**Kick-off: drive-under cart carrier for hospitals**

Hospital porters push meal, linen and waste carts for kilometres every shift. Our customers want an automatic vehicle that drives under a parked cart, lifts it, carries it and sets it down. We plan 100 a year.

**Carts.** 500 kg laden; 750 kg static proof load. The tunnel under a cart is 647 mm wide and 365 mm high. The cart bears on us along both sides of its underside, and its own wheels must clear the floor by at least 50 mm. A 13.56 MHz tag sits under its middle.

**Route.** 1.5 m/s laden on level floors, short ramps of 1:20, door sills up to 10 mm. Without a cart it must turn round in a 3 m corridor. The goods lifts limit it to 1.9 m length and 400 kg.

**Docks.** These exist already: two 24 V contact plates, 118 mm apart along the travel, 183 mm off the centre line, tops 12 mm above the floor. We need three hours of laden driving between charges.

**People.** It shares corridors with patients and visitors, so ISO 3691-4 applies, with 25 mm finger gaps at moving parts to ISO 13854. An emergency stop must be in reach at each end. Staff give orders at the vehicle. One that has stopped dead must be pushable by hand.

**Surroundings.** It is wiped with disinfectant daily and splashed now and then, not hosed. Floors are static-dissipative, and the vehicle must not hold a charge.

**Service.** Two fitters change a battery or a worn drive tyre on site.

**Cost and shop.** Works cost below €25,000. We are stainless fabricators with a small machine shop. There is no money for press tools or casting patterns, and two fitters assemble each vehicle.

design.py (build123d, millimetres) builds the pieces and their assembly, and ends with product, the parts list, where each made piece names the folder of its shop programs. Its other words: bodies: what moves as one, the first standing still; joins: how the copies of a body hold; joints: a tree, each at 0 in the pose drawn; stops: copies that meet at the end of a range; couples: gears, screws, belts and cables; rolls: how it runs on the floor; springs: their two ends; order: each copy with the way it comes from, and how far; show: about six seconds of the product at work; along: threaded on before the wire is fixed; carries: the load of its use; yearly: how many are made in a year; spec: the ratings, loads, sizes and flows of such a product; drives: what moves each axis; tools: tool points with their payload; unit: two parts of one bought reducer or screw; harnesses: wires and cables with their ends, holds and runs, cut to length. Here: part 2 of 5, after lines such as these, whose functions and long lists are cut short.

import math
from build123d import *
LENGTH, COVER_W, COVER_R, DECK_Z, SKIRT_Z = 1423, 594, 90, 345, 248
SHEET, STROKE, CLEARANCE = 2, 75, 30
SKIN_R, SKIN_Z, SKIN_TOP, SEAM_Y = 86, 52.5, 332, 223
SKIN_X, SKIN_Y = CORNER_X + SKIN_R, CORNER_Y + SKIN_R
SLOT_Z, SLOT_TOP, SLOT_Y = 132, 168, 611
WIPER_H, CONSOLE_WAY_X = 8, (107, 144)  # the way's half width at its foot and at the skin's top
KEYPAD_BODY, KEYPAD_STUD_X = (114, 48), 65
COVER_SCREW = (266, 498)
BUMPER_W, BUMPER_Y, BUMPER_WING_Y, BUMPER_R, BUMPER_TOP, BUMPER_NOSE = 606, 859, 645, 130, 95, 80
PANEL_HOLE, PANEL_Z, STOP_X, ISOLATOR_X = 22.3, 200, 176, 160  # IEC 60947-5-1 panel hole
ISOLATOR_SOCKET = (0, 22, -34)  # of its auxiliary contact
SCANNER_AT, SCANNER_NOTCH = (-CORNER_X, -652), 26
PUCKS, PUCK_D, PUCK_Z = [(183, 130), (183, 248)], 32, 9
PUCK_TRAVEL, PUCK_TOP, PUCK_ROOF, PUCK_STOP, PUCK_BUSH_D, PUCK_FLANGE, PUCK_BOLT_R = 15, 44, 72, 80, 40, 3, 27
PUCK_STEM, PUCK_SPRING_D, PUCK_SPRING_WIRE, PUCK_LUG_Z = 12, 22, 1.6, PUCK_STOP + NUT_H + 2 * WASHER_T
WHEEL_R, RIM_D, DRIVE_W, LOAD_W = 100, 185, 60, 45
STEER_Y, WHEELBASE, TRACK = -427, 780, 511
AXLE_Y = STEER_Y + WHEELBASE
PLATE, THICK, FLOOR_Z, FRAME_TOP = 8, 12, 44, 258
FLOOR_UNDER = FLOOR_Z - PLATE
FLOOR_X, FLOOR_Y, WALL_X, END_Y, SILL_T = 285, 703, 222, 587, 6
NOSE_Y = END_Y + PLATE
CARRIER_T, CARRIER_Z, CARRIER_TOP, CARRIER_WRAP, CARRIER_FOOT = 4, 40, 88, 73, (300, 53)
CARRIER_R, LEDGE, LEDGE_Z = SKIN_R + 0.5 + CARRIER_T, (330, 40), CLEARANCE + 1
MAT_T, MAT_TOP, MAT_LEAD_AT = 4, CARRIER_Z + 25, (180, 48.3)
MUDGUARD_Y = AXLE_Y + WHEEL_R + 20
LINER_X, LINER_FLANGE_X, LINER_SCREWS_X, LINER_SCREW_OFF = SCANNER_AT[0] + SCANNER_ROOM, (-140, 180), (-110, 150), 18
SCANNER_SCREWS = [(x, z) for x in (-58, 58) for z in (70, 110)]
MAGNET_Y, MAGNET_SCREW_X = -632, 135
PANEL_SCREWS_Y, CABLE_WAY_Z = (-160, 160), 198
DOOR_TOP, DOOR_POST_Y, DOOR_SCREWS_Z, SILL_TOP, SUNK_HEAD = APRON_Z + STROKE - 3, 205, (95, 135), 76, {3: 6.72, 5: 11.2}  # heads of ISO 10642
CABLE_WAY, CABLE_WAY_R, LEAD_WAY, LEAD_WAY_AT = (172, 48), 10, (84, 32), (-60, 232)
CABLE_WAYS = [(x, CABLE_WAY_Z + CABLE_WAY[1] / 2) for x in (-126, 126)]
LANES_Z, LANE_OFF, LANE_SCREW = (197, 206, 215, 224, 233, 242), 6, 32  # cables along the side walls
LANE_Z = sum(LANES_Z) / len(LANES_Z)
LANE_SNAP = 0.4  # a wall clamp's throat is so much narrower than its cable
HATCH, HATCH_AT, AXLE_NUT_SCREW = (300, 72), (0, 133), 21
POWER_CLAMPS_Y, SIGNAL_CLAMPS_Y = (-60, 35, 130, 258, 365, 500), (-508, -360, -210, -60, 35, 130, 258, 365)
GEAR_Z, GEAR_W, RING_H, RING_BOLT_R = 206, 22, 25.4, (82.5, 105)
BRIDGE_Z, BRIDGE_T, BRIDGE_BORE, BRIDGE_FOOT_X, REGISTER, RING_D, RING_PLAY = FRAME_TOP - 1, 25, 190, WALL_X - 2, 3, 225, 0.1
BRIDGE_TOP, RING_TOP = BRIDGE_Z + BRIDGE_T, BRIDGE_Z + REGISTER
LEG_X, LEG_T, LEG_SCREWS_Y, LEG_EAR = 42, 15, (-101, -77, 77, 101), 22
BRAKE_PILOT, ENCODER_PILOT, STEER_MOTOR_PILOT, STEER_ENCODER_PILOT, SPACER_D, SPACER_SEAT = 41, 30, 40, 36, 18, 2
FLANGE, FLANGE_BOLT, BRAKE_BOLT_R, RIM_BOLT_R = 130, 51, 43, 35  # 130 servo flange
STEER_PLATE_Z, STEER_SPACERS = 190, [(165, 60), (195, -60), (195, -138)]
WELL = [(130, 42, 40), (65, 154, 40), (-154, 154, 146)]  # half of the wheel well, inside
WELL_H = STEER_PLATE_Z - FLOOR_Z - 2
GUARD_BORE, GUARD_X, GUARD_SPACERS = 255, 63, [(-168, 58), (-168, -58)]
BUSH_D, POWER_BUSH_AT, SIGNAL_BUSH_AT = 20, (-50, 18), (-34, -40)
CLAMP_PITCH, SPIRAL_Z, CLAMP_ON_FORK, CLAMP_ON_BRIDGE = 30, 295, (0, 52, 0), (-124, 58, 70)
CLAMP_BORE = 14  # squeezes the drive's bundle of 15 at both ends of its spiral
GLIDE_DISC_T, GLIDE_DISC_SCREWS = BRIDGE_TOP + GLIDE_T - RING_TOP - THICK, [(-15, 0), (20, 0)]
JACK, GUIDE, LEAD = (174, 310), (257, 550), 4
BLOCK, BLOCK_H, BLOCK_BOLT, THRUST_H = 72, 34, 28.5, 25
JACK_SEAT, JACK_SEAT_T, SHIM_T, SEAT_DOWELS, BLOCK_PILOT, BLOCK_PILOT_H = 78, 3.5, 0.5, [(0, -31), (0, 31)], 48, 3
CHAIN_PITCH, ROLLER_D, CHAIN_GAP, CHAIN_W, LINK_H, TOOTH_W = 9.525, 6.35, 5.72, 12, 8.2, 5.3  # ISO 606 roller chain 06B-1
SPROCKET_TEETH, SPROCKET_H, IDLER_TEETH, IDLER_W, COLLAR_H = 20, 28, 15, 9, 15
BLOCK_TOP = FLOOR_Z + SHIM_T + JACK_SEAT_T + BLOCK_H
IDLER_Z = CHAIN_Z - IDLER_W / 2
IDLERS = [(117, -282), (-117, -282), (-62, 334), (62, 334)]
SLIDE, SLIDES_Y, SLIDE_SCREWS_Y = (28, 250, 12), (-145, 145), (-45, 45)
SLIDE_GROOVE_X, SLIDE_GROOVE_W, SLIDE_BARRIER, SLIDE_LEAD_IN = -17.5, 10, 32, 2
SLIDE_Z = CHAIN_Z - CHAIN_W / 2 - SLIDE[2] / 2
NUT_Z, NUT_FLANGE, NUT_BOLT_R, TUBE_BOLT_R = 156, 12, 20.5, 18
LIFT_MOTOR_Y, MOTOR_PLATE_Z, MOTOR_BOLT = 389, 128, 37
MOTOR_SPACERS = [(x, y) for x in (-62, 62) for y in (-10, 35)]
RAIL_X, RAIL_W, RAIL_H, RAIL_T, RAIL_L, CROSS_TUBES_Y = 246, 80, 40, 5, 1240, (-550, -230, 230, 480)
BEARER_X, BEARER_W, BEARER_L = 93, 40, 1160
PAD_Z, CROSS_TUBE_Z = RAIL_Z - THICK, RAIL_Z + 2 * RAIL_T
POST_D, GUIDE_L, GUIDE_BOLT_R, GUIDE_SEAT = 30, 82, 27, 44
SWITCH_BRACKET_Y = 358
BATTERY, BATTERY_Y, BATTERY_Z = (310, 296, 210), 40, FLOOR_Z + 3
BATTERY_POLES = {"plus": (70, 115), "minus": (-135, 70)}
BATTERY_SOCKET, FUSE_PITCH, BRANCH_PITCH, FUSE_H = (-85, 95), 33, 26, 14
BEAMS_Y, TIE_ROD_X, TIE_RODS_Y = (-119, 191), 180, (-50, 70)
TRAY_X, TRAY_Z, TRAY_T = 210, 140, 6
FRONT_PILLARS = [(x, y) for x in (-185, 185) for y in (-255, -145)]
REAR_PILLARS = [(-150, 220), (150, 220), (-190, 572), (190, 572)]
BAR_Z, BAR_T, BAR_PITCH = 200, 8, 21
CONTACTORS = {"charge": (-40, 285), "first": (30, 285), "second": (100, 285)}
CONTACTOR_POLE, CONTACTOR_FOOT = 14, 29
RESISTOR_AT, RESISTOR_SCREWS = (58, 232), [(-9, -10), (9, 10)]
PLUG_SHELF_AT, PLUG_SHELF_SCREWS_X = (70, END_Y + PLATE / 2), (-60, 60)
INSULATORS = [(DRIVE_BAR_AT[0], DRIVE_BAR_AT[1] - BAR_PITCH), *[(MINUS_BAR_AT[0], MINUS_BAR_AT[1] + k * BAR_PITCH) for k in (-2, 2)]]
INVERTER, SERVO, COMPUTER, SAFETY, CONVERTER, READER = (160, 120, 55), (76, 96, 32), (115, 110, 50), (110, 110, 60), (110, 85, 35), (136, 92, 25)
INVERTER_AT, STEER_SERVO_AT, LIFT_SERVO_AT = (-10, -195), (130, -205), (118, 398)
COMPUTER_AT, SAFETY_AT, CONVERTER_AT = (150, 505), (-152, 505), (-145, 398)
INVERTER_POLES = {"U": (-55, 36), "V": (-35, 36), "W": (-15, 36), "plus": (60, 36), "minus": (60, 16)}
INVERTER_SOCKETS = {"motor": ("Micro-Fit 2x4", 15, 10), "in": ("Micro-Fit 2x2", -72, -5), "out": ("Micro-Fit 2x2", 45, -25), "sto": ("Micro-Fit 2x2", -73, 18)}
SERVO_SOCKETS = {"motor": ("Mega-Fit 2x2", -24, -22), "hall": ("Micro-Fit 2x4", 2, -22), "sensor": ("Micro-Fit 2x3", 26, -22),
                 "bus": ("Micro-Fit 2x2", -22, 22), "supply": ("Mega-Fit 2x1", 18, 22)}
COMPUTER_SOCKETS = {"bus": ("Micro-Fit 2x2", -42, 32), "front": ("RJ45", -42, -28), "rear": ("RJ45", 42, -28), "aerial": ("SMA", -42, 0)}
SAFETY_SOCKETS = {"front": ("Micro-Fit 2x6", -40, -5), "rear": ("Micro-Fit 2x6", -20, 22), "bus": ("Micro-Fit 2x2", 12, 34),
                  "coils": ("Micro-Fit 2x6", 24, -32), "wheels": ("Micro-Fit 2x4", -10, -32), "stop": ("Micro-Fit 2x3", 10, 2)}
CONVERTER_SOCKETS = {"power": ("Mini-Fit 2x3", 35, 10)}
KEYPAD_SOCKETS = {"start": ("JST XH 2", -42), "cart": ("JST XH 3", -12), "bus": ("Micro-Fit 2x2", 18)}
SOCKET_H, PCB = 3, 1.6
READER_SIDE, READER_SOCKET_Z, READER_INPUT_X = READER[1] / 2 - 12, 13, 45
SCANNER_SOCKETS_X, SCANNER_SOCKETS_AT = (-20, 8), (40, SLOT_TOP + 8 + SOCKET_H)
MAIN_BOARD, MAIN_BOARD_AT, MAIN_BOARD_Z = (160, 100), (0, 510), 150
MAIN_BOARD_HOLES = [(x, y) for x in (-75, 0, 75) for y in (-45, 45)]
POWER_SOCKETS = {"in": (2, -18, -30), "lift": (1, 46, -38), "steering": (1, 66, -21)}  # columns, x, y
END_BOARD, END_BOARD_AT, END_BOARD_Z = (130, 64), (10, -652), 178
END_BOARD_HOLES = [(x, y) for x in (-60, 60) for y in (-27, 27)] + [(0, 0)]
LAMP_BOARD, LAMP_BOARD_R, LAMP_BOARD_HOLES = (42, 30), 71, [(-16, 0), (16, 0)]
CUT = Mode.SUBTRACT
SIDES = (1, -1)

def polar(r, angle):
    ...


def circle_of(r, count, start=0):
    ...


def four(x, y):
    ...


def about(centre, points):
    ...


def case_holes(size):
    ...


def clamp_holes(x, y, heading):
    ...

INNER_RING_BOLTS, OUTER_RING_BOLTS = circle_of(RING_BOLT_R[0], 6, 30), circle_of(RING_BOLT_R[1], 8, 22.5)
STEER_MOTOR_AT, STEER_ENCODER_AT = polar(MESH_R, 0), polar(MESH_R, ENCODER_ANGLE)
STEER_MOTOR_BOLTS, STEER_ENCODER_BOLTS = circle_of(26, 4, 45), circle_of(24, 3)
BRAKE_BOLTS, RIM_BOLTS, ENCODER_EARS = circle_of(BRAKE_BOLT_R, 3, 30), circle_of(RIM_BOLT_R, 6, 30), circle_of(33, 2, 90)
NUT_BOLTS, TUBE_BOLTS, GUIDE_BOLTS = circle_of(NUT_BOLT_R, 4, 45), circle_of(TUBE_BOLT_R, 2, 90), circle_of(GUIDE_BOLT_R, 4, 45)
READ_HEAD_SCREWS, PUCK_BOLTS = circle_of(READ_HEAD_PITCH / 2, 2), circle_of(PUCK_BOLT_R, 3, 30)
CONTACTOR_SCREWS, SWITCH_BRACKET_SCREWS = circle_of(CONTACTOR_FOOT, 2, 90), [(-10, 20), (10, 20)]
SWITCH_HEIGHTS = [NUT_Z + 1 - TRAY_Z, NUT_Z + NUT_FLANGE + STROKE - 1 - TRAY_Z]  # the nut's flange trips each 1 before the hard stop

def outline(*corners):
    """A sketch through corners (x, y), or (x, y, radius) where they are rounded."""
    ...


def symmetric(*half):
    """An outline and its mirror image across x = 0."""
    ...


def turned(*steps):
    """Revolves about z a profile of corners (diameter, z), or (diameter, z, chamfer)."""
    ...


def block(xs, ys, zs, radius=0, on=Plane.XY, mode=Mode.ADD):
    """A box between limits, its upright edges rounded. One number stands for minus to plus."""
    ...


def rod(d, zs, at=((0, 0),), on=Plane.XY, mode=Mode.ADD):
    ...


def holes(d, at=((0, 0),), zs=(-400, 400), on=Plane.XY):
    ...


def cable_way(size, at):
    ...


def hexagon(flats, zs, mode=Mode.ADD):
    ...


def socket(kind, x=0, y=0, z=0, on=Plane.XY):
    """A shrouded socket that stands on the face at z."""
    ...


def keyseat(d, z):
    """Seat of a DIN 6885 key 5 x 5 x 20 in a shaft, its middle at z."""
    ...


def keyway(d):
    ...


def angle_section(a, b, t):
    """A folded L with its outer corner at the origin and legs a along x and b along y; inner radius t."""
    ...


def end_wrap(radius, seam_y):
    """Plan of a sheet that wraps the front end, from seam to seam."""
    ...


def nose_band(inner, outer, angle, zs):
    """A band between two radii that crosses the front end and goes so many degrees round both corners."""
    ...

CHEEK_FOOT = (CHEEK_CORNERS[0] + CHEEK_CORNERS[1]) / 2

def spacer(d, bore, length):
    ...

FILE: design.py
def make_steering_plate():
    with BuildPart() as part:
        x, y = GUARD_X + 1, WELL[1][1] + SHEET
        extrude(outline((x, y), (x + 6, y), (120, 74, 10), (218, 74, 8), (218, -y, 8), (x, -y)), PLATE)
        holes(GUARD_BORE)
        holes(STEER_MOTOR_PILOT, [STEER_MOTOR_AT])
        holes(5.5, about(STEER_MOTOR_AT, STEER_MOTOR_BOLTS))
        holes(STEER_ENCODER_PILOT, [STEER_ENCODER_AT])
        holes(4.5, about(STEER_ENCODER_AT, STEER_ENCODER_BOLTS))
        holes(9, STEER_SPACERS)
        holes(SPACER_D, STEER_SPACERS, (PLATE - SPACER_SEAT, PLATE))
    return part.part


def make_gear_guard():
    """With the steering plate it roofs the wheel well, under the gear's teeth."""
    with BuildPart() as part:
        y, r = WELL[2][1] + SHEET, WELL[2][2] + SHEET
        extrude(outline((GUARD_X, y), (-y, y, r), (-y, -y, r), (GUARD_X, -y)), PLATE)
        x, half = GUARD_SPACERS[0][0] - 12, GUARD_SPACERS[0][1] + 12
        block((x, 0), half, (0, PLATE), 8)
        holes(GUARD_BORE)
        upright = part.edges().filter_by(Axis.Z)
        fillet(upright.group_by(Axis.X)[-1] + [e for e in upright if abs(abs(e.center().Y) - half) < 0.01 and e.center().X > -y], 3)
        holes(8, GUARD_SPACERS)
    return part.part


def make_steering_spacer():
    """Its ends stand in bored seats of bridge and plate, and so fix both gear meshes."""
    with BuildPart() as part:
        spacer(SPACER_D - 0.03, 9, RING_TOP - STEER_PLATE_Z - PLATE + SPACER_SEAT)
    return part.part


def make_guard_spacer():
    with BuildPart() as part:
        spacer(SPACER_D, 9, BRIDGE_Z - STEER_PLATE_Z - PLATE)
    return part.part


def make_cable_carrier():
    with BuildPart() as part:
        rod(186, (0, THICK))
        holes(9, INNER_RING_BOLTS)
        holes(BUSH_D, [POWER_BUSH_AT, SIGNAL_BUSH_AT])
        holes(5, clamp_holes(*CLAMP_ON_FORK) + GLIDE_DISC_SCREWS)
    return part.part


# ---- Lift and deck frame. Its eight pads are faced and drilled in one set-up after welding
def make_bearing_block():
    with BuildPart() as part:
        block(BLOCK / 2, BLOCK / 2, (0, BLOCK_H), 6)
        turned((0, -BLOCK_PILOT_H), (BLOCK_PILOT - 0.1, -BLOCK_PILOT_H, 0.5), (BLOCK_PILOT - 0.1, 0), (0, 0))
        holes(38)
        holes(45, zs=(BLOCK_H - THRUST_H, BLOCK_H))
        chamfer(part.faces().sort_by(Axis.Z)[-1].inner_wires().edges(), 0.5)
        holes(6.6, four(BLOCK_BOLT, BLOCK_BOLT))
    return part.part


def make_bearing_cap():
    with BuildPart() as part:
        block(BLOCK / 2, BLOCK / 2, (0, 3), 6)
        holes(38)
        holes(6.6, four(BLOCK_BOLT, BLOCK_BOLT))
    return part.part


def make_lift_tube():
    with BuildPart() as part:
        h = PAD_Z - NUT_Z - NUT_FLANGE
        turned((30.1, 0, 0.5), (52, 0, 0.5), (52, h, 1), (22, h), (22, 24), (30.1, 24))
        holes(5, NUT_BOLTS, (0, 14))
        holes(8, TUBE_BOLTS, (h - 20, h))
    return part.part


def make_thrust_collar():
    with BuildPart() as part:
        spacer(24, 15.1, COLLAR_H)
    return part.part


def make_idler_post():
    with BuildPart() as part:
        h = IDLER_Z - FLOOR_Z
        turned((8.5, 0), (24, 0, 0.5), (24, h - 2, 0.5), (15, h - 2), (15, h), (8.5, h))
    return part.part


def make_chain_slide():
    """Two in line lead a long run of the chain, with 0.9 to each side; the connecting link is closed between them. x = 0 lies on the side wall.
    The inner wall parts the chain from the charging pucks, and stands 8 above them when they are pushed right up."""
    with BuildPart() as part:
        width, length, bed = SLIDE
        block((-width, 0), length / 2, (0, bed))
        block((-width, SLIDE_GROOVE_X - SLIDE_GROOVE_W / 2), length / 2, (bed, bed + SLIDE_BARRIER))
        block((SLIDE_GROOVE_X + SLIDE_GROOVE_W / 2, 0), length / 2, (bed, bed + CHAIN_W))
        chamfer(part.edges().filter_by(Axis.Z).filter_by_position(Axis.X, 1 - width, -1), SLIDE_LEAD_IN)
        holes(5.5, [(y, bed / 2) for y in SLIDE_SCREWS_Y], on=Plane.YZ)
    return part.part


def make_motor_plate():
    with BuildPart() as part:
        half = [(46, -46, 6), (46, -28, 4), (75, -28, 6), (75, 53, 6)]
        extrude(symmetric(*half), SILL_T)
        holes(68)
        holes(6, four(MOTOR_BOLT, MOTOR_BOLT))
        with BuildSketch():
            with Locations(*MOTOR_SPACERS):
                SlotOverall(21, 9, rotation=90)  # takes up the chain's slack
        extrude(amount=SILL_T, mode=CUT)
    return part.part


def make_motor_spacer():
    with BuildPart() as part:
        spacer(22, 9, MOTOR_PLATE_Z - FLOOR_Z)
    return part.part


def make_guide_housing():
    """z = 0 lies on the shelf."""
    with BuildPart() as part:
        top = PAD_Z - FRAME_TOP - 2
        foot = top + 4 - GUIDE_L
        turned((34, foot, 0.8), (GUIDE_SEAT - 0.05, foot, 1), (GUIDE_SEAT - 0.05, 0), (64, 0), (64, 10, 0.5), (44, 10), (44, top, 0.5), (34, top, 0.8))
        holes(5.5, GUIDE_BOLTS)
    return part.part


def make_guide_bush():
    """Pressed in, it leaves the post 0.22 of play: room for the twist of the laden deck frame."""
    with BuildPart() as part:
        turned((POST_D + 0.3, -24), (34.08, -24, 0.5), (34.08, 0), (42, 0), (42, 2), (POST_D + 0.3, 2, 0.5))
    return part.part


def make_guide_post():
    """Of centreless-ground stainless bar, 30 h9, whose face runs in the bushes as it is bought."""
    with BuildPart() as part:
        h = GUIDE_L + STROKE
        turned((0, 0), (POST_D, 0, 1), (POST_D, h, 1), (0, h))
        holes(10, zs=(0, 25))
        holes(10, zs=(h - 25, h))
    return part.part


def make_stop_washer():
    with BuildPart() as part:
        rod(40, (0, SILL_T))
        holes(10.5)
    return part.part


def box_tube(w, h, wall, length):
    block(w / 2, (0, h), length / 2, 2 * wall, Plane.XZ)
    block(w / 2 - wall, (wall, h - wall), length, wall, Plane.XZ, CUT)


def make_deck_rail():
    with BuildPart() as part:
        box_tube(RAIL_W, RAIL_H, RAIL_T, RAIL_L)
        holes(22, [(GUIDE[0] - RAIL_X, s * GUIDE[1]) for s in SIDES])  # way to the posts' screws
        holes(10, [(WALL_X + PLATE / 2 - RAIL_X, y) for y in PANEL_SCREWS_Y])  # and to the side panel's
        holes(5, [(COVER_SCREW[0] - RAIL_X, s * COVER_SCREW[1]) for s in SIDES], (RAIL_H / 2, RAIL_H))
    return part.part


def make_cross_tube():
    with BuildPart() as part:
        box_tube(60, 20, 3, 2 * RAIL_X - RAIL_W)
        holes(5, circle_of(BEARER_X, 2, 90), (10, 20))
    return part.part


def make_deck_bearer():
    """Backs the cover, should someone step on it. With both unscrewed, the battery lifts out through the deck frame, which stays aligned."""
    with BuildPart() as part:
        block(BEARER_W / 2, BEARER_L / 2, (0, 2 * RAIL_T))
        with Locations(*[(0, y, 2 * RAIL_T) for y in CROSS_TUBES_Y]):
            CounterSinkHole(2.75, SUNK_HEAD[5] / 2, counter_sink_angle=90)
    return part.part


def make_lift_pad():
    with BuildPart() as part:
        block((-28, 94), 32, (0, THICK), 8)
        holes(9, TUBE_BOLTS)
    return part.part


def make_guide_pad():
    with BuildPart() as part:
        block((-37, 22), 25, (0, THICK), 5)
        holes(11)
    return part.part


# ---- Electrics
def make_front_tray():
    with BuildPart() as part:
        block(TRAY_X, (-268, -130), (0, TRAY_T), 6)
        holes(6.6, FRONT_PILLARS)
        holes(4, about(INVERTER_AT, case_holes(INVERTER)) + about(STEER_SERVO_AT, case_holes(SERVO)))
    return part.part


def make_rear_tray():
    with BuildPart() as part:
        block(TRAY_X, (208, 582), (0, TRAY_T), 6)
        block(78, (LIFT_MOTOR_Y - 54, LIFT_MOTOR_Y + 58), TRAY_T, 6, mode=CUT)
        for s in SIDES:
            block((s * (JACK[0] - 36), s * COVER_W), (JACK[1] - 36, JACK[1] + 36), TRAY_T, 20, mode=CUT)
        cable_way(LEAD_WAY, LEAD_WAY_AT)  # for the charging leads
        holes(6.6, REAR_PILLARS)
        for at, size in ((LIFT_SERVO_AT, SERVO), (COMPUTER_AT, COMPUTER), (SAFETY_AT, SAFETY), (CONVERTER_AT, CONVERTER)):
            holes(4, about(at, case_holes(size)))
        holes(4, [p for at in CONTACTORS.values() for p in about(at, CONTACTOR_SCREWS)] + about((JACK[0], SWITCH_BRACKET_Y), SWITCH_BRACKET_SCREWS))
        holes(6, INSULATORS)
        holes(3, about(MAIN_BOARD_AT, MAIN_BOARD_HOLES) + about(RESISTOR_AT, RESISTOR_SCREWS))
    return part.part


def make_tray_pillar():
    with BuildPart() as part:
        h = TRAY_Z - TRAY_T - FLOOR_Z
        turned((0, 0), (12, 0, 0.5), (12, h, 0.5), (0, h))
        holes(6, zs=(0, 15))
        holes(6, zs=(h - 15, h))
    return part.part


def lane_clamp(bores):
    """Cables snap into its keyholes; z = 0 lies on the wall, and x points up."""
    block(LANE_SCREW + 5, 6, (0, 5))
    block(LANE_SCREW - 4, 6, (0, LANE_OFF + 5))
    for z, d in zip(LANES_Z, bores):
        x, half = z - LANE_Z, (d - LANE_SNAP) / 2
        holes(d, [(x, LANE_OFF)], on=Plane.XZ)
        block((x - half, x + half), 6, (LANE_OFF, 20), mode=CUT)
    holes(4.5, circle_of(LANE_SCREW, 2))


def make_power_clamp():
    with BuildPart() as part:
        lane_clamp([7.3] * len(LANES_Z))
    return part.part


def make_signal_clamp():
    with BuildPart() as part:
        lane_clamp((4.5, 5, 5.7, 7.4, 5.7, 5.7))
    return part.part


def make_switch_bracket():
    with BuildPart() as part:
        extrude(Plane.YZ * angle_section(28, SWITCH_HEIGHTS[1] + 15, SHEET), 17, both=True)
        holes(4.5, SWITCH_BRACKET_SCREWS)
        with BuildSketch(Plane.XZ):
            with Locations(*[(0, z) for z in SWITCH_HEIGHTS]):
                SlotCenterToCenter(4, 12.4, rotation=90)  # sets the switching point
        extrude(amount=SHEET, both=True, mode=CUT)
    return part.part


def make_plug_shelf():
    """Holds the cover's plug on top of the rear wall, a hand's length inside the skin."""
    with BuildPart() as part:
        block(PLUG_SHELF_SCREWS_X[1] + 8, 12, (0, 4), 4)
        holes(4.5, [(x, 0) for x in PLUG_SHELF_SCREWS_X])
    return part.part


def bus_bar(count):
    """Screws pass its end holes; those between are tapped."""
    spots = [((k - (count - 1) / 2) * BAR_PITCH, 0) for k in range(count)]
    block(spots[-1][0] + 10, 10, (0, BAR_T), 3)
    holes(6.6, [spots[0], spots[-1]])
    holes(6, spots[1:-1])


def make_plus_bar():
    with BuildPart() as part:
        bus_bar(3)
    return part.part


def make_minus_bar():
    with BuildPart() as part:
        bus_bar(5)
    return part.part


def make_charging_puck():
    """A sprung plunger, at its height over the floor; its cone rides up onto the dock's plate, or over a sill."""
    with BuildPart() as part:
        step, tip = PUCK_ROOF - PUCK_TRAVEL, PUCK_STOP + 22
        turned((0, PUCK_Z), (PUCK_D / 2, PUCK_Z), (PUCK_D, PUCK_Z + 6), (PUCK_D, PUCK_TOP, 0.5), (18, PUCK_TOP), (18, step, 0.5), (PUCK_STEM, step),
               (PUCK_STEM, PUCK_STOP, 0.5), (6.2, PUCK_STOP), (6.2, PUCK_STOP + 2.2), (8, PUCK_STOP + 2.2), (8, tip, 0.8), (0, tip))
    return part.part


def make_puck_bush():
    """Guides and insulates the puck; its flange lies under the floor plate."""
    with BuildPart() as part:
        d, bore, flange, foot = PUCK_BUSH_D, PUCK_D + 0.2, 2 * PUCK_BOLT_R + 14, FLOOR_UNDER - PUCK_FLANGE
        turned((bore, CLEARANCE, 0.5), (d, CLEARANCE, 1), (d, foot), (flange, foot), (flange, FLOOR_UNDER), (d, FLOOR_UNDER), (d, PUCK_STOP, 1),
               (PUCK_STEM + 0.5, PUCK_STOP), (PUCK_STEM + 0.5, PUCK_ROOF), (bore, PUCK_ROOF))
        holes(5.5, PUCK_BOLTS)
    return part.part


def make_puck_spring():
    """Presses the puck onto the dock with 24 to 49 N."""
    with BuildPart() as part:
        rod(PUCK_SPRING_D, (0, PUCK_ROOF - PUCK_TOP))
        holes(PUCK_SPRING_D - 2 * PUCK_SPRING_WIRE)
    return part.part


def board(size, spots):
    block(size[0] / 2, size[1] / 2, (0, PCB))
    holes(3.2, spots)


def make_distribution_board():
    with BuildPart() as part:
        board(MAIN_BOARD, MAIN_BOARD_HOLES)
        holes(3, [(x + s * (2.75 + 2.85 * columns), y - 3.1) for columns, x, y in POWER_SOCKETS.values() for s in SIDES])  # the sockets' pegs
    return part.part


def make_end_board():
    with BuildPart() as part:
        board(END_BOARD, END_BOARD_HOLES)
    return part.part


def make_lamp_board():
    with BuildPart() as part:
        board(LAMP_BOARD, LAMP_BOARD_HOLES)
    return part.part


# ---- Standard parts
def make_cap_screw(d, length):
    head, key = {3: (5.5, 2.5), 4: (7, 3), 5: (8.5, 4), 6: (10, 5), 8: (13, 6), 10: (16, 8)}[d]
    with BuildPart() as part:
        turned((0, -length), (d, -length, 0.4), (d, 0), (head, 0), (head, d, d / 10), (0, d))
        hexagon(key, (0.45 * d, d), CUT)
    return part.part


def make_button_screw(d, length):
    head, high, key = {5: (9.5, 2.75, 3), 6: (10.5, 3.3, 4)}[d]
    with BuildPart() as part:
        with BuildSketch(Plane.XZ):
            with BuildLine():
                Polyline((d / 2, high), (0, high), (0, -length), (d / 2, -length), (d / 2, 0), (head / 2, 0), (head / 2, 0.4))
                RadiusArc((d / 2, high), (head / 2, 0.4), head / 2)
            make_face()
        revolve(axis=Axis.Z)
        hexagon(key, (0.8, high), CUT)
    return part.part


def make_sunk_screw(d, length):
    with BuildPart() as part:
        turned((0, -length), (d, -length, d / 10), (d, (d - SUNK_HEAD[d]) / 2), (SUNK_HEAD[d], 0), (0, 0))
        hexagon((d + 1) / 2, (-0.37 * d, 0), CUT)
    return part.part


def make_tapping_screw():
    with BuildPart() as part:
        turned((0, -9.5), (2.9, -9.5, 1.1), (2.9, 0), (5.5, 0), (5.5, 2.4, 1), (0, 2.4))
    return part.part


def make_nut(d, flats, high):
    with BuildPart() as part:
        hexagon(flats, (0, high))
        holes(d)
    return part.part


def make_washer(bore, d, high):
    with BuildPart() as part:
        rod(d, (0, high))
        holes(bore)
    return part.part


def make_pin(d, length):
    with BuildPart() as part:
        turned((0, 0), (d, 0, 0.6), (d, length, 0.6), (0, length))
    return part.part


def make_stud(d, length):
    with BuildPart() as part:
        turned((0, 0), (d, 0), (d, -length, 0.6), (0, -length))
    return part.part


def make_weld_stud():
    with BuildPart() as part:
        turned((0, 0), (5.5, 0), (5.5, 0.8), (4, 0.8), (4, 20, 0.4), (0, 20))
    return part.part


def make_key():
    """Lies in its seat's bottom at x = 0."""
    with BuildPart() as part:
        block(2.5, 10, (0, 5), 2.4, Plane.YZ)
    return part.part


def make_inner_ring(bore, d, width):
    return make_washer(bore, bore + 0.32 * (d - bore), width)


def make_outer_ring(bore, d, width):
    """With its balls and seals."""
    with BuildPart() as part:
        lip, land = bore + 0.32 * (d - bore) + 0.4, d - 0.25 * (d - bore)
        turned((lip, 0.4), (land, 0.4), (land, 0), (d, 0, 0.3), (d, width, 0.3), (land, width), (land, width - 0.4), (lip, width - 0.4))
    return part.part


def make_circlip():
    with BuildPart() as part:
        rod(54.9, (0, 2))
        holes(46)
        block((0, 30), 4, 2, mode=CUT)
        holes(2.5, [polar(25, s * 16) for s in SIDES])
    return part.part


def make_stud_pillar(d, flats, high):
    """A hexagonal pillar with a stud below and a tapped hole above."""
    with BuildPart() as part:
        hexagon(flats, (0, high))
        rod(d, (-TRAY_T, 0))
        holes(d, zs=(high - 2.5 * d, high))
    return part.part


# ---- Bought drive units. Those on the drive wheel's axis have z = 0 in the wheel's middle, and y up.
LEG_OUT = LEG_X + LEG_T
MOTOR_BACK, BRAKE_BACK, SUN_KEY, BRAKE_KEY = -140, LEG_OUT + 42, -20, LEG_OUT + 14
SHAFT_TIP = BRAKE_BACK + 18
# The sockets face up at the units' flanks, where a hand reaches them from under the vehicle.
MOTOR_SOCKET, THERMISTOR_SOCKET, BRAKE_SOCKET, ENCODER_SOCKET = (74, -14, -86), (-68, 0, -86), (59, 0, BRAKE_BACK - 10), (38, 0, 12)
MOTOR_PLUG, MOTOR_PLUG_H, PLUG_INSERT, PLUG_DEPTH = 27, 52, 21, 12  # heavy-duty connector, size 3A


def m8_socket(x, y, z):
    """A boss on a unit's flank with an IEC 61076-2-104 socket, its mouth at that place."""
    block((x - math.copysign(24, x), x + math.copysign(6, x)), (y - 12, y), (z - 6, z + 6), 2)
    holes(8, [(x, z)], (-y, 7 - y), Plane.XZ)


def make_drive_stator():
    with BuildPart() as part:
        block(FLANGE / 2, FLANGE / 2, (-LEG_OUT - 12, -LEG_OUT), 12)
        turned((0, MOTOR_BACK), (108, MOTOR_BACK, 4), (108, -LEG_OUT), (80, -LEG_OUT), (80, 4 - LEG_OUT, 0.5), (0, 4 - LEG_OUT))
        for k in range(7):
            rod(118, (MOTOR_BACK + 8 + 8 * k, MOTOR_BACK + 11 + 8 * k))
        mouth, half = Plane(MOTOR_SOCKET, (1, 0, 0), (0, 1, 0)), MOTOR_PLUG / 2
        block((-40, half), half, (-22, 0), 4, mouth)
        block(PLUG_INSERT / 2, PLUG_INSERT / 2, (-PLUG_DEPTH, 0), 2, mouth, CUT)
        block(5, PLUG_INSERT / 2 + 0.6, (-8, -4), on=mouth, mode=CUT)  # for the plug's latch
        m8_socket(*THERMISTOR_SOCKET)
        holes(71, zs=(MOTOR_BACK + 10, -LEG_OUT - 14))
        holes(15.06, zs=(MOTOR_BACK + 3, 0))
        holes(9, four(FLANGE_BOLT, FLANGE_BOLT))
    return part.part

def make_motor_plug():
    """z = 0 lies on its socket's mouth."""
    with BuildPart() as part:
        half, barb = PLUG_INSERT / 2 - 0.05, PLUG_INSERT / 2 + 0.5
        block(MOTOR_PLUG / 2, MOTOR_PLUG / 2, (0, MOTOR_PLUG_H - 16), 4)
        turned((0, 0), (24, 0), (24, MOTOR_PLUG_H, 3), (0, MOTOR_PLUG_H))
        block(half, half, (0.5 - PLUG_DEPTH, 0), 2)
        extrude(Plane.YZ * symmetric((half, -7.5), (barb, -5), (barb, -4)), 4.5, both=True)
        block(half - 1.2, half - 1.2, (-PLUG_DEPTH, 0), 1, mode=CUT)
    return part.part


def make_drive_rotor():
    with BuildPart() as part:
        turned((0, MOTOR_BACK + 4), (15, MOTOR_BACK + 4), (15, SHAFT_TIP, 1), (0, SHAFT_TIP))
        rod(70, (MOTOR_BACK + 10.1, -LEG_OUT - 14.1))
        keyseat(15, SUN_KEY)
        keyseat(15, BRAKE_KEY)
        holes(6.05, zs=(SHAFT_TIP - 3, SHAFT_TIP))  # seat of the encoder's magnet
    return part.part


def make_gearbox_case():
    with BuildPart() as part:
        block(FLANGE / 2, FLANGE / 2, (-LEG_X, 9 - LEG_X), 12)
        turned((24.1, -LEG_X - 6), (80, -LEG_X - 6, 0.5), (80, -LEG_X), (116, -LEG_X), (116, 8, 2), (90.1, 8), (90.1, 2), (100.1, 2), (100.1, -30), (24.1, -30))
        holes(24.1)
        holes(8, four(FLANGE_BOLT, FLANGE_BOLT))
    return part.part


def make_gearbox_output():
    with BuildPart() as part:
        turned((24.1, -29.9), (100, -29.9), (100, 1.9), (90, 1.9), (90, 16), (50, 16), (50, 20, 0.5), (17, 20), (17, 0.1), (24.1, 0.1))
        holes(6, RIM_BOLTS, (2, 16))
    return part.part


def make_gearbox_sun():
    with BuildPart() as part:
        rod(24, (-LEG_X - 4, 0))
        holes(15)
        keyway(15)
    return part.part


def make_brake_magnet():
    with BuildPart() as part:
        pilot = BRAKE_PILOT - 0.03
        turned((30, LEG_OUT - 2), (pilot, LEG_OUT - 2, 0.3), (pilot, LEG_OUT), (100, LEG_OUT), (100, BRAKE_BACK, 1), (17, BRAKE_BACK),
               (17, LEG_OUT + 25), (76, LEG_OUT + 25), (76, LEG_OUT + 3), (30, LEG_OUT + 3))
        holes(ENCODER_PILOT, zs=(BRAKE_BACK - 3, BRAKE_BACK))
        m8_socket(*BRAKE_SOCKET)
        holes(5.5, BRAKE_BOLTS)
        holes(3, ENCODER_EARS, (BRAKE_BACK - 8, BRAKE_BACK))
    return part.part


def make_brake_disc():
    with BuildPart() as part:
        rod(74, (LEG_OUT + 3.2, LEG_OUT + 11))
        rod(28, (LEG_OUT + 11, LEG_OUT + 24.8))
        holes(15)
        keyway(15)
    return part.part


def make_drive_encoder():
    """Reads the magnet in the shaft's tip across 1.5 of air: one sine and cosine a turn give the rotor's angle at switch-on."""
    with BuildPart() as part:
        pilot = ENCODER_PILOT - 0.03
        turned((0, -2.5), (pilot, -2.5, 0.5), (pilot, 0), (58, 0), (58, 24, 2), (0, 24))
        block(5, 37, (0, 2), 3)
        holes(18, zs=(-3, SHAFT_TIP - BRAKE_BACK + 1.5))
        m8_socket(*ENCODER_SOCKET)
        holes(3.4, ENCODER_EARS)
    return part.part


def make_slewing_inner():
    with BuildPart() as part:
        mid = RING_H / 2
        turned((150, 0, 0.6), (187, 0), (187, mid - 4), (195, mid), (187, mid + 4), (187, RING_H), (150, RING_H, 0.6))
        holes(9, INNER_RING_BOLTS)
    return part.part


def make_slewing_outer():
    with BuildPart() as part:
        mid = RING_H / 2
        turned((187.2, 0), (RING_D, 0, 0.6), (RING_D, RING_H, 0.6), (187.2, RING_H), (187.2, mid + 4), (195.2, mid), (187.2, mid - 4))
        holes(8, OUTER_RING_BOLTS)
    return part.part


def make_steering_motor():
    with BuildPart() as part:
        pilot = STEER_MOTOR_PILOT - 0.02
        turned((0, -138), (66, -138, 3), (66, -66, 1), (56, -66), (56, -62), (62, -62, 1), (62, 0), (pilot, 0), (pilot, 3, 0.5), (20.06, 3), (20.06, -25), (0, -25))
        block(13, (25, 47), (-112, -92), 2)
        holes(5, STEER_MOTOR_BOLTS, (-10, 0))
    return part.part


def make_motor_shaft(shoulder, length):
    """The output of a gearmotor whose face is at z = 0."""
    with BuildPart() as part:
        turned((0, -24.9), (20, -24.9), (20, shoulder), (14.99, shoulder), (14.99, shoulder + length - 0.5, 0.5), (0, shoulder + length - 0.5))
        keyseat(15, shoulder + 12)
        holes(5, zs=(shoulder + length - 14, shoulder + length))
    return part.part


def make_steering_encoder():
    with BuildPart() as part:
        pilot = STEER_ENCODER_PILOT - 0.02
        turned((0, -48), (58, -48, 2), (58, 0), (pilot, 0), (pilot, 10, 0.5), (10.04, 10), (10.04, -15), (0, -15))
        block((25, 36), 6, (-42, -30), 2)
        holes(4, STEER_ENCODER_BOLTS, (-10, 0))
    return part.part


def make_encoder_shaft():
    with BuildPart() as part:
        turned((0, -14.9), (9.98, -14.9), (9.98, 44, 0.5), (0, 44))
        block((4.5, 6), 5, (30, 44), mode=CUT)
    return part.part


def make_read_head():
    with BuildPart() as part:
        block(21, 9, (0, 10), 3)
        rod(12, (-PLATE - 0.5, 0))
        holes(4.5, READ_HEAD_SCREWS)
    return part.part


# ---- Bought lift parts
def make_lead_screw():
    """z = 0 lies on its bearing. The Tr20x4 thread is drawn plain"""
    with BuildPart() as part:
        shoulder, top = COLLAR_H + SPROCKET_H, NUT_Z + STROKE + 37 - BLOCK_TOP
        turned((0, -THRUST_H - 9), (15, -THRUST_H - 9, 0.6), (15, shoulder), (20, shoulder), (20, top, 2), (0, top))
        keyseat(15, shoulder - 12)
    return part.part


def make_lead_nut():
    with BuildPart() as part:
        turned((20.1, 0), (62, 0, 0.5), (62, NUT_FLANGE, 0.5), (30, NUT_FLANGE), (30, 34, 1), (20.1, 34))
        holes(5.5, NUT_BOLTS)
    return part.part


def pitch_radius(teeth):
    return CHAIN_PITCH / 2 / math.sin(math.pi / teeth)


def sprocket_outline(teeth):
    seat = ROLLER_D / 2 + 0.05
    x, y = polar(seat, 115)
    gap = outline((x, y), (x, -y), *[(x + u, s * y + v) for s in (-1, 1) for u, v in [polar(7, s * 26)]])
    with BuildSketch() as sketch:
        Circle(pitch_radius(teeth) + 1.7)
        with PolarLocations(pitch_radius(teeth), teeth):
            Circle(seat, mode=CUT)
            add(gap, mode=CUT)
    return sketch.sketch


def make_sprocket():
    with BuildPart() as part:
        extrude(sprocket_outline(SPROCKET_TEETH), TOOTH_W, dir=(0, 0, 1))
        turned((0, TOOTH_W), (46, TOOTH_W), (46, SPROCKET_H, 1), (0, SPROCKET_H))
        holes(15)
        keyway(15)
    return part.part


def make_idler_ring():
    with BuildPart() as part:
        turned((8.02, 0), (15, 0), (15, 3), (19, 3), (19, 6), (15, 6), (15, IDLER_W), (8.02, IDLER_W))
    return part.part


def make_idler_sprocket():
    with BuildPart() as part:
        extrude(Plane.XY.offset(IDLER_W / 2) * sprocket_outline(IDLER_TEETH), TOOTH_W / 2, both=True)
        holes(26)
        turned((15.4, 0.4), (28, 0.4), (28, IDLER_W - 0.4), (15.4, IDLER_W - 0.4), (15.4, 6.05), (19.06, 6.05), (19.06, 2.95), (15.4, 2.95))
    return part.part


def chain_spans(out):
    """The straight runs, so far outside the pitch line. The chain goes anticlockwise round the sprockets, and backward round the idlers."""
    a, b, c, d = four(*JACK)
    drive, back = out + pitch_radius(SPROCKET_TEETH), out - pitch_radius(IDLER_TEETH)
    wheels = [(a, drive), (d, drive), (IDLERS[3], back), ((0, LIFT_MOTOR_Y), drive), (IDLERS[2], back), (c, drive), (b, drive), (IDLERS[1], back), (IDLERS[0], back)]
    spans = []
    for (p, r), (q, s) in zip(wheels, wheels[1:] + wheels[:1]):
        normal = math.degrees(math.atan2(q[1] - p[1], q[0] - p[0]) - math.acos((r - s) / math.dist(p, q)))
        spans.append((Vector(p) + Vector(polar(r, normal)), Vector(q) + Vector(polar(s, normal))))
    return spans


def chain_loop(out):
    spans = chain_spans(out)
    with BuildSketch() as sketch:
        with BuildLine():
            for (start, end), (onward, _) in zip(spans, spans[1:] + spans[:1]):
                Line(start, end)
                TangentArc(end, onward, tangent=end - start)
        make_face()
    return sketch.sketch


def make_lift_chain():  # the link plates are two bands, and the rollers that lie in the teeth are left off
    with BuildPart() as part:
        for out, mode in ((LINK_H / 2, Mode.ADD), (-LINK_H / 2, CUT)):
            extrude(chain_loop(out), CHAIN_W / 2, both=True, mode=mode)
        block(FLOOR_X, FLOOR_Y, CHAIN_GAP / 2, mode=CUT)
        rollers = [a + (b - a).normalized() * k * CHAIN_PITCH for a, b in chain_spans(0) for k in range(2, int((b - a).length / CHAIN_PITCH) - 1)]
        rod(ROLLER_D, (-CHAIN_GAP / 2, CHAIN_GAP / 2), [(p.X, p.Y) for p in rollers])
    return part.part


def make_lift_motor():
    """Stands on its flange at z = 0: gearbox, motor and brake."""
    with BuildPart() as part:
        block(45, 45, (0, 8), 6)
        turned((0, 25), (20.06, 25), (20.06, -4), (67.6, -4, 0.5), (67.6, 0), (80, 0), (80, 65), (76, 65), (76, 190, 3), (0, 190))
        block(40, 40, (65, 155), 30)
        block((35, 50), 14, (118, 146), 3)
        holes(6.6, four(MOTOR_BOLT, MOTOR_BOLT))
    return part.part


def make_end_switch():
    """z = 0 lies on its bracket."""
    with BuildPart() as part:
        turned((0, -30), (12, -30, 1), (12, 15, 0.5), (0, 15))
    return part.part


# ---- Bought electrics
def case(size, sockets):
    """A closed case on a base plate with four screw holes."""
    x, y, h = size[0] / 2, size[1] / 2, size[2]
    block(x, y, (0, 3), 3)
    extrude(Plane.YZ * outline((12 - y, 3), (y - 12, 3), (y - 12, h, 3), (12 - y, h, 3)), x, both=True)
    holes(4.5, case_holes(size))
    for kind, u, v in sockets.values():
        socket(kind, u, v, h)


def make_inverter():
    with BuildPart() as part:
        case(INVERTER, INVERTER_SOCKETS)
        rod(14, (INVERTER[2], INVERTER[2] + 8), INVERTER_POLES.values())
        holes(6, INVERTER_POLES.values(), (INVERTER[2] - 6, INVERTER[2] + 8))
    return part.part


def make_servo_controller():
    with BuildPart() as part:
        case(SERVO, SERVO_SOCKETS)
    return part.part


def make_computer():
    with BuildPart() as part:
        case(COMPUTER, COMPUTER_SOCKETS)
        for x in range(-28, 28, 7):
            block((x, x + 4), COMPUTER[1], (COMPUTER[2] - 10, COMPUTER[2]), mode=CUT)
    return part.part


def make_safety_controller():
    with BuildPart() as part:
        case(SAFETY, SAFETY_SOCKETS)
    return part.part


def make_converter():
    with BuildPart() as part:
        case(CONVERTER, CONVERTER_SOCKETS)
        for x in range(-49, 21, 7):
            block((x, x + 4), CONVERTER[1], (CONVERTER[2] - 8, CONVERTER[2]), mode=CUT)
    return part.part


def make_tag_reader():
    with BuildPart() as part:
        case(READER, {})
        for s in SIDES:
            socket("Micro-Fit 2x2", on=Plane((0, s * READER_SIDE, READER_SOCKET_Z), (1, 0, 0), (0, s, 0)))
        socket("JST XH 3", on=Plane((READER_INPUT_X, -READER_SIDE, READER_SOCKET_Z), (1, 0, 0), (0, -1, 0)))
    return part.part


def make_contactor():
    with BuildPart() as part:
        h = BAR_Z - TRAY_Z
        block(9, CONTACTOR_FOOT + 5, (0, 3), 5)
        turned((0, 0), (46, 0), (46, h - 9, 2), (0, h - 9))
        rod(13, (h - 9, h), circle_of(CONTACTOR_POLE, 2))
        holes(6, circle_of(CONTACTOR_POLE, 2), (h - 14, h))
        holes(4.5, CONTACTOR_SCREWS)
        socket("Micro-Fit 2x2", on=Plane((14, 21, 25), (1, 0, 0), (0, 1, 0)))
    return part.part


def make_precharge_resistor():
    with BuildPart() as part:
        block(14, 14, (0, 2), 2)
        block(14, 6.5, (0, 14))
        holes(3.4, RESISTOR_SCREWS)
    return part.part


def make_battery():
    with BuildPart() as part:
        x, y, h = BATTERY[0] / 2, BATTERY[1] / 2, BATTERY[2]
        block(x, y, (0, h))
        fillet(part.edges(), 5)
        for s in SIDES:  # handles, for two people or a hoist's hooks
            block((s * (x - 130), s * (x - 10)), (h - 12, h + 40), 8, 10, Plane.XZ)
            block((s * (x - 120), s * (x - 20)), (h, h + 30), 8, on=Plane.XZ, mode=CUT)
        rod(22, (h, h + 6), BATTERY_POLES.values())
        holes(8, BATTERY_POLES.values(), (h - 12, h + 6))
        socket("Micro-Fit 2x2", *BATTERY_SOCKET, h)
    return part.part


def make_fuse_block(d, pitch):
    """Its tab is bolted to the supply, and the lead to its tapped terminal."""
    with BuildPart() as part:
        half = d + 3
        block((-half, pitch), half - 1, (0, 4), 3)
        block((pitch - 16, pitch + half), half, (0, FUSE_H), 3)
        holes(d + 1)
        holes(d, [(pitch, 0)])
    return part.part


def make_scanner():
    """About its mirror's axis, at its height over the floor; it looks along -y."""
    with BuildPart() as part:
        back = -NOSE_Y - SCANNER_AT[1]
        rod(102, (FLOOR_Z + 6, SLOT_Z))
        block(51, (0, back), (FLOOR_Z + 6, SLOT_Z))
        turned((0, SLOT_TOP - 3), (94, SLOT_TOP - 3), (94, SLOT_TOP + 8, 2), (0, SLOT_TOP + 8))
        block(46, (0, back), (SLOT_TOP - 3, SLOT_TOP + 8), 3)
        block(44, (back - 12, back), (SLOT_Z, SLOT_TOP), 3)
        block(65, (back - 4, back), (60, 120))
        holes(72, zs=(SLOT_Z - 3, SLOT_Z))
        block(10, (-55, -49), (BUMPER_TOP + 8, SLOT_Z - 6), mode=CUT)  # status display
        holes(5.5, SCANNER_SCREWS, on=Plane.XZ)
        for kind, x in zip(("Micro-Fit 2x3", "RJ45"), SCANNER_SOCKETS_X):
            socket(kind, x, SCANNER_SOCKETS_AT[0], SLOT_TOP + 8)
    return part.part


def make_scanner_hood():
    with BuildPart() as part:
        turned((0, SLOT_Z - 3), (72, SLOT_Z - 3), (72, SLOT_Z), (88, SLOT_TOP - 3), (0, SLOT_TOP - 3))
    return part.part


def make_magnet_bar():
    with BuildPart() as part:
        block(MAGNET_SCREW_X - 11, 16, (CLEARANCE - FLOOR_Z, 18), 4)
        block(MAGNET_SCREW_X + 8, 16, (0, 4), 4)
        holes(5.5, circle_of(MAGNET_SCREW_X, 2))
    return part.part


def make_bumper_switch():
    """Runs the whole length of the carrier, round both corners to the side strips."""
    with BuildPart() as part:
        nose_band(CARRIER_R, CARRIER_R + MAT_T, CARRIER_WRAP, (CARRIER_Z, MAT_TOP))
    return part.part


def make_side_strip():
    """A hollow rubber profile; x = 0 lies on the sill."""
    with BuildPart() as part:
        out, top = BUMPER_W / 2 - FLOOR_X - SILL_T, SKIN_Z - 0.5
        extrude(Plane.XZ * outline((0, CLEARANCE), (out, CLEARANCE, 7), (out, top, 7), (0, top)), BUMPER_WING_Y - 2, both=True)
        block((2.5, out - 2.5), (CLEARANCE + 5, top - 5), BUMPER_WING_Y - 25, 1.5, Plane.XZ, CUT)
    return part.part


def make_rear_wiper():
    with BuildPart() as part:
        extrude(end_wrap(COVER_R - SHEET, SEAM_Y + 1), WIPER_H / 2, both=True)
    return part.part


def make_front_wiper():
    """One on each side of the console."""
    with BuildPart() as part:
        extrude(end_wrap(COVER_R - SHEET, SEAM_Y + 1), WIPER_H / 2, both=True)
        block((-COVER_W, CONSOLE_WAY_X[1] + 2), LENGTH, WIPER_H, mode=CUT)
    return part.part


def make_door_wiper():
    with BuildPart() as part:
        block((SKIN_X, COVER_W / 2 - SHEET), SEAM_Y - 1, WIPER_H / 2)
    return part.part


def make_vent_membrane():
    """Shuts the grille's holes to water from behind."""
    with BuildPart() as part:
        block((LINER_X + 14, SKIN_X - 20), 12, (-0.5, 0))
    return part.part


def make_cable_clamp(foot):
    with BuildPart() as part:
        block(10, 21, (0, SPIRAL_Z - foot + 13), 3)
        holes(CLAMP_BORE, [(0, SPIRAL_Z - foot)], on=Plane.YZ)
        holes(5.5, clamp_holes(0, 0, 0))
    return part.part


def make_grommet(bore):
    with BuildPart() as part:
        turned((bore, -3), (BUSH_D - 1, -3), (BUSH_D + 1.6, 0), (BUSH_D, 0), (BUSH_D, THICK), (BUSH_D + 6, THICK), (BUSH_D + 6, THICK + 2, 1), (bore, THICK + 2))
        block((0, BUSH_D), 0.1, 2 * THICK, mode=CUT)
    return part.part


def make_edge_guard(size, radius, plate):
    """A U-section strip that lines a window in a plate."""
    with BuildPart() as part:
        x, y = size[0] / 2, size[1] / 2
        block(x, y, (0, plate), radius)
        for zs in ((-1.2, 0), (plate, plate + 1.2)):
            block(x + 3.5, y + 3.5, zs, radius + 3.5)
        block(x - 1.2, y - 1.2, 2 * plate, radius - 1.2, mode=CUT)
    return part.part


def make_tie_mount():
    """The cable lies along x."""
    with BuildPart() as part:
        block(10, 10, (0, 1.5), 2)
        block(5, 4, (1.5, 5))
        block(2.8, 4, (1.5, 3.3), mode=CUT)
    return part.part


# ---- Bought panel fittings: z = 0 lies on the panel's outer face. Buttons, key and isolator are drawn at rest, with no joints
def make_stop_button():
    with BuildPart() as part:
        turned((0, -14), (22, -14), (22, 14), (26, 14), (26, 19), (34, 24), (34, 33, 2.5), (0, 33))
    return part.part


def make_stop_collar():
    with BuildPart() as part:
        turned((PANEL_HOLE, 0), (46, 0), (44, 28, 1.5), (37, 28), (37, 14), (PANEL_HOLE, 14))
        block(10, 30, 30, mode=Mode.INTERSECT)  # guards above and below the button
        turned((PANEL_HOLE, 0), (58, 0), (58, 0.8), (36, 0.8), (34, 14, 1), (PANEL_HOLE, 14))
    return part.part


def make_stop_contacts():
    with BuildPart() as part:
        turned((0, -46), (34, -46, 2), (34, -SHEET), (22, -SHEET), (22, -16), (0, -16))
        socket("JST XH 4", on=Plane((0, 17, -34), (1, 0, 0), (0, 1, 0)))
    return part.part


def make_isolator_knob():
    with BuildPart() as part:
        turned((0, -14), (22, -14), (22, 0), (38, 0), (38, 14), (34, 14), (34, 17), (37, 17), (37, 44, 2), (0, 44))
    return part.part


def make_isolator_body():
    with BuildPart() as part:
        turned((0, -44), (44, -44, 2), (44, -SHEET), (22, -SHEET), (22, -16), (0, -16))
        holes(8, circle_of(10, 2), (-44, -34))
        socket("JST XH 2", on=Plane(ISOLATOR_SOCKET, (1, 0, 0), (0, 1, 0)))
    return part.part


def make_antenna():
    with BuildPart() as part:
        rod(32, (0, 20))
        fillet(part.edges().sort_by(Axis.Z)[-1], 15)
        rod(22, (-12, 0))
        rod(6.4, (-18, -12))
    return part.part


def make_cart_sensor():
    with BuildPart() as part:
        turned((0, -22), (22, -22, 1), (22, 0), (50, 0), (50, 3, 1), (0, 3))
    return part.part


def make_keypad():
    with BuildPart() as part:
        block(72, 34, (0, 4), 3)
        block(KEYPAD_BODY[0] / 2, KEYPAD_BODY[1] / 2, (-16, 0), 2)
        rod(4, (-9, 0), circle_of(KEYPAD_STUD_X, 2))
        block(57, 20, (3, 4), 2, mode=CUT)
        for kind, x in KEYPAD_SOCKETS.values():
            socket(kind, on=Plane((x, 10, -16), (1, 0, 0), (0, 0, -1)))
    return part.part


def make_key_field():
    with BuildPart() as part:
        block(57, 20, (3, 4), 2)
        with BuildSketch(Plane.XY.offset(4)):
            with GridLocations(19, 19, 6, 2):
                RectangleRounded(15, 15, 2)
        extrude(amount=1.5)
    return part.part


def make_start_button():
    with BuildPart() as part:
        turned((0, -30), (22, -30), (22, 0), (29, 0), (29, 7, 1.5), (22, 7), (22, 5), (20, 5), (20, 9, 1), (0, 9))
        block(15.5, 15.5, (0, 3), 2)  # square bezel
        socket("JST XH 2", on=Plane((0, 0, -30), (1, 0, 0), (0, 0, -1)))
    return part.part


def make_key_switch(plug):
    with BuildPart() as part:
        turned((0, -30), (22, -30), (22, 0), (29, 0), (29, 5, 1.5), (16, 5), (16, 9, 1), (0, 9))
        block(1, 4, (-8, 9), mode=CUT)
        socket(plug, on=Plane((0, 0, -30), (1, 0, 0), (0, 0, -1)))
    return part.part


def make_service_socket():
    """With its cap on"""
    with BuildPart() as part:
        turned((0, -24), (22, -24, 1), (22, 0), (29, 0), (29, 3, 0.5), (24, 3), (24, 4), (26, 4), (26, 12, 1.5), (0, 12))
    return part.part


def make_key_bunch():
    """The key in its lock, and the spare that hangs plumb from it on a wire loop; one piece"""
    with BuildPart() as part:
        block(1, 4, (-8, 14))
        block(13, (12, 34), 1, 8, Plane.YZ)
        plumb = Plane((0, -10, 31), (1, 0, 0), (0, -1, 1)).rotated((-3, 0, 0))
        block(7, (-84, 1), 0.8, 6.9, plumb)
        block(5.4, (-82.4, -4), 0.8, 5.3, plumb, CUT)
        block(12, (-102, -80), 1, 8, plumb)
        block(4, (-128, -100), 1, 2, plumb)
    return part.part


# ---- Where each copy goes, on which body, and in what order
# Every screw, stud and axle that goes into metal is set with medium threadlocker, except at electric terminals.
UP, DOWN, RIGHT, LEFT, AHEAD, BEHIND = (0, 0, 1), (0, 0, -1), (1, 0, 0), (-1, 0, 0), (0, -1, 0), (0, 1, 0)
FLIP, TURN = Rot(180, 0, 0), Rot(0, 0, 180)
ENDS = {"front": Location(), "rear": TURN}
STEER = Pos(0, STEER_Y, 0)
HUB = Pos(0, STEER_Y, WHEEL_R) * Plane.YZ.location
SLOPE = Plane((0, CHEEK_FOOT.Y, CHEEK_FOOT.Z), RIGHT, (0, -1, 1)).location
SPOTS, BODIES, JOINS, ORDER = {}, {"frame": []}, [], []


def place(piece, *spots, body="frame"):
    """Notes copies of a piece, and gives their names."""
    first = len(SPOTS.setdefault(piece, [])) + 1
    SPOTS[piece] += spots
    names = [f"{piece}-{first + k}" for k in range(len(spots))]
    BODIES.setdefault(body, []).extend(names)
    return names


def spot_of(copy):
    piece, _, number = copy.rpartition("-")
    return SPOTS[piece][int(number) - 1]


def point(frame, *xyz):
    return [round(v, 2) for v in (frame * Pos(*xyz)).position]


def heading(frame, way=UP):
    return [round(v, 4) for v in (frame * Pos(*way)).position - frame.position]


def spread(points, z, frame=Location(), turn=Location()):
    return [frame * Pos(x, y, z) * turn for x, y in points]


def put(steps, names, way=UP, travel=400, **more):
    steps.append({"put": list(names), "from": list(way), "travel": travel, **more})
    return names


def fit(steps, piece, *spots, way=UP, travel=400, body="frame", **more):
    return put(steps, place(piece, *spots, body=body), way, travel, **more)


def drive_in(steps, piece, spots, body="frame"):
    """Screws and nuts come along their own axes."""
    length = piece.rpartition("x")[2]
    return fit(steps, piece, *spots, way=heading(spots[0]), travel=int(length) + 4 if length.isdigit() else 30, body=body)


def group(steps, name):
    steps.append({"group": name, "steps": []})
    return steps[-1]["steps"]


def join(how, firsts, seconds):
    JOINS.extend([a, b, how] for a in firsts for b in seconds)


def bearing(steps, size, spot, inner, outer, way):
    return put(steps, place(f"{size} inner ring", spot, body=inner) + place(f"{size} outer ring", spot, body=outer), way, 150)


def lay_frame():  # TIG fillet welds, stitched
    floor = fit(ORDER, "Floor plate", Pos(0, 0, FLOOR_UNDER))
    join("weld", floor, fit(ORDER, "Battery tray", Pos(0, BATTERY_Y, FLOOR_Z)))
    walls = fit(ORDER, "Side wall", *[Plane.YZ.offset(x).location for x in (WALL_X, -WALL_X - PLATE)])
    ends = fit(ORDER, "End wall", *[end * Plane.XZ.offset(END_Y).location for end in ENDS.values()])
    beams = fit(ORDER, "Cross beam", *[Plane.XZ.offset(-y - PLATE).location for y in BEAMS_Y])
    sills = fit(ORDER, "Sill", *[Plane.YZ.offset(x).location for x in (FLOOR_X, -FLOOR_X - SILL_T)])
    guards = fit(ORDER, "Mudguard", *[Pos(0, MUDGUARD_Y) * turn * Plane.XZ.offset(-SHEET / 2).location for turn in ENDS.values()])
    turns = [Pos(0, 0, THICK) * FLIP, TURN, Pos(0, 0, THICK) * TURN * FLIP, Location()]
    shelves = fit(ORDER, "Guide shelf", *[spot * turn for spot, turn in zip(spread(four(*GUIDE), FRAME_TOP - THICK), turns)])
    wells = [name for turn in (Location(), Pos(0, 0, WELL_H) * FLIP) for name in fit(ORDER, "Wheel well", STEER * Pos(0, 0, FLOOR_Z) * turn)]
    for wall, guard, turn in zip(walls, guards, ENDS.values()):
        join("weld", floor + [wall], [guard])
        join("weld", floor + [wall], fit(ORDER, "Door post", *[turn * Plane.XZ.offset(s * DOOR_POST_Y - SILL_T / 2).location for s in SIDES]))
    join("weld", floor, walls + ends + sills + wells)
    join("weld", wells[:1], wells[1:])
    join("weld", walls, ends + beams)
    join("weld", walls[:1], shelves[::3])
    join("weld", walls[1:], shelves[1:3])


def lay_load_wheel(name, side):
    hub = Plane((side * TRACK / 2, AXLE_Y, WHEEL_R), UP, (side, 0, 0)).location
    out, inward = (side, 0, 0), (-side, 0, 0)
    nut = Plane((side * WALL_X, AXLE_Y, WHEEL_R), UP, inward).location
    fit(ORDER, "Axle nut", nut, way=inward, travel=40)
    drive_in(ORDER, "Cap screw M5x16", spread(circle_of(AXLE_NUT_SCREW, 2), PLATE, nut))
    steps = group(ORDER, name)
    rim = fit(steps, "Load rim", hub, body=name)
    join("overmould", fit(steps, "Load tyre", hub, body=name, in_place="poured"), rim)
    for z in (0, -15):
        join("press", bearing(steps, "6205", hub * Pos(0, 0, z), "frame", name, inward)[1:], rim)
    fit(steps, "Circlip", hub * Pos(0, 0, -17), way=inward, body=name)
    join("glue", fit(steps, "Magnetic ring", hub * Pos(0, 0, -LOAD_W / 2 - 1.5), way=inward, body=name), rim)
    fit(steps, "Axle spacer", hub * Pos(0, 0, -25.5), way=inward)
    put(ORDER, ["@" + name], DOWN)
    fit(ORDER, "Axle", hub, way=out)


def lay_wall_clamps():
    for side, piece, stations in ((1, "Power clamp", POWER_CLAMPS_Y), (-1, "Signal clamp", SIGNAL_CLAMPS_Y)):
        clamps = [Plane((side * WALL_X, y, LANE_Z), UP, (-side, 0, 0)).location for y in stations]
        fit(ORDER, piece, *clamps, way=heading(clamps[0]), travel=40)
        fit(ORDER, "Cap screw M4x12", *[spot for clamp in clamps for spot in spread(circle_of(LANE_SCREW, 2), 5, clamp)], way=heading(clamps[0]), travel=40)


def lay_edge_guards():
    for k, end in enumerate(ENDS.values(), 1):
        join("clamp", fit(ORDER, "Wall edge guard", *spread(CABLE_WAYS, END_Y, end * Plane.XZ.location), in_place="wound"), [f"End wall-{k}"])


def lay_chain_slides():
    for turn in ENDS.values():
        inward, lift = point(turn, -60, 0, 0), [0, 0, 400]
        for y in SLIDES_Y:  # each goes down into the rear bay, and from there under the cross beams
            spot, face = turn * Pos(WALL_X, y, SLIDE_Z - SLIDE[2] / 2), turn * Pos(WALL_X - SLIDE[0], y, SLIDE_Z) * Rot(0, -90, 0)
            path = [inward, [0, LIFT_MOTOR_Y - point(spot, 0, 0, 0)[1], 0], lift]
            ORDER.append({"put": place("Chain slide", spot), "path": path})
            ORDER.append({"put": place("Cap screw M5x35", *spread([(0, v) for v in SLIDE_SCREWS_Y], 0, face)), "path": path})
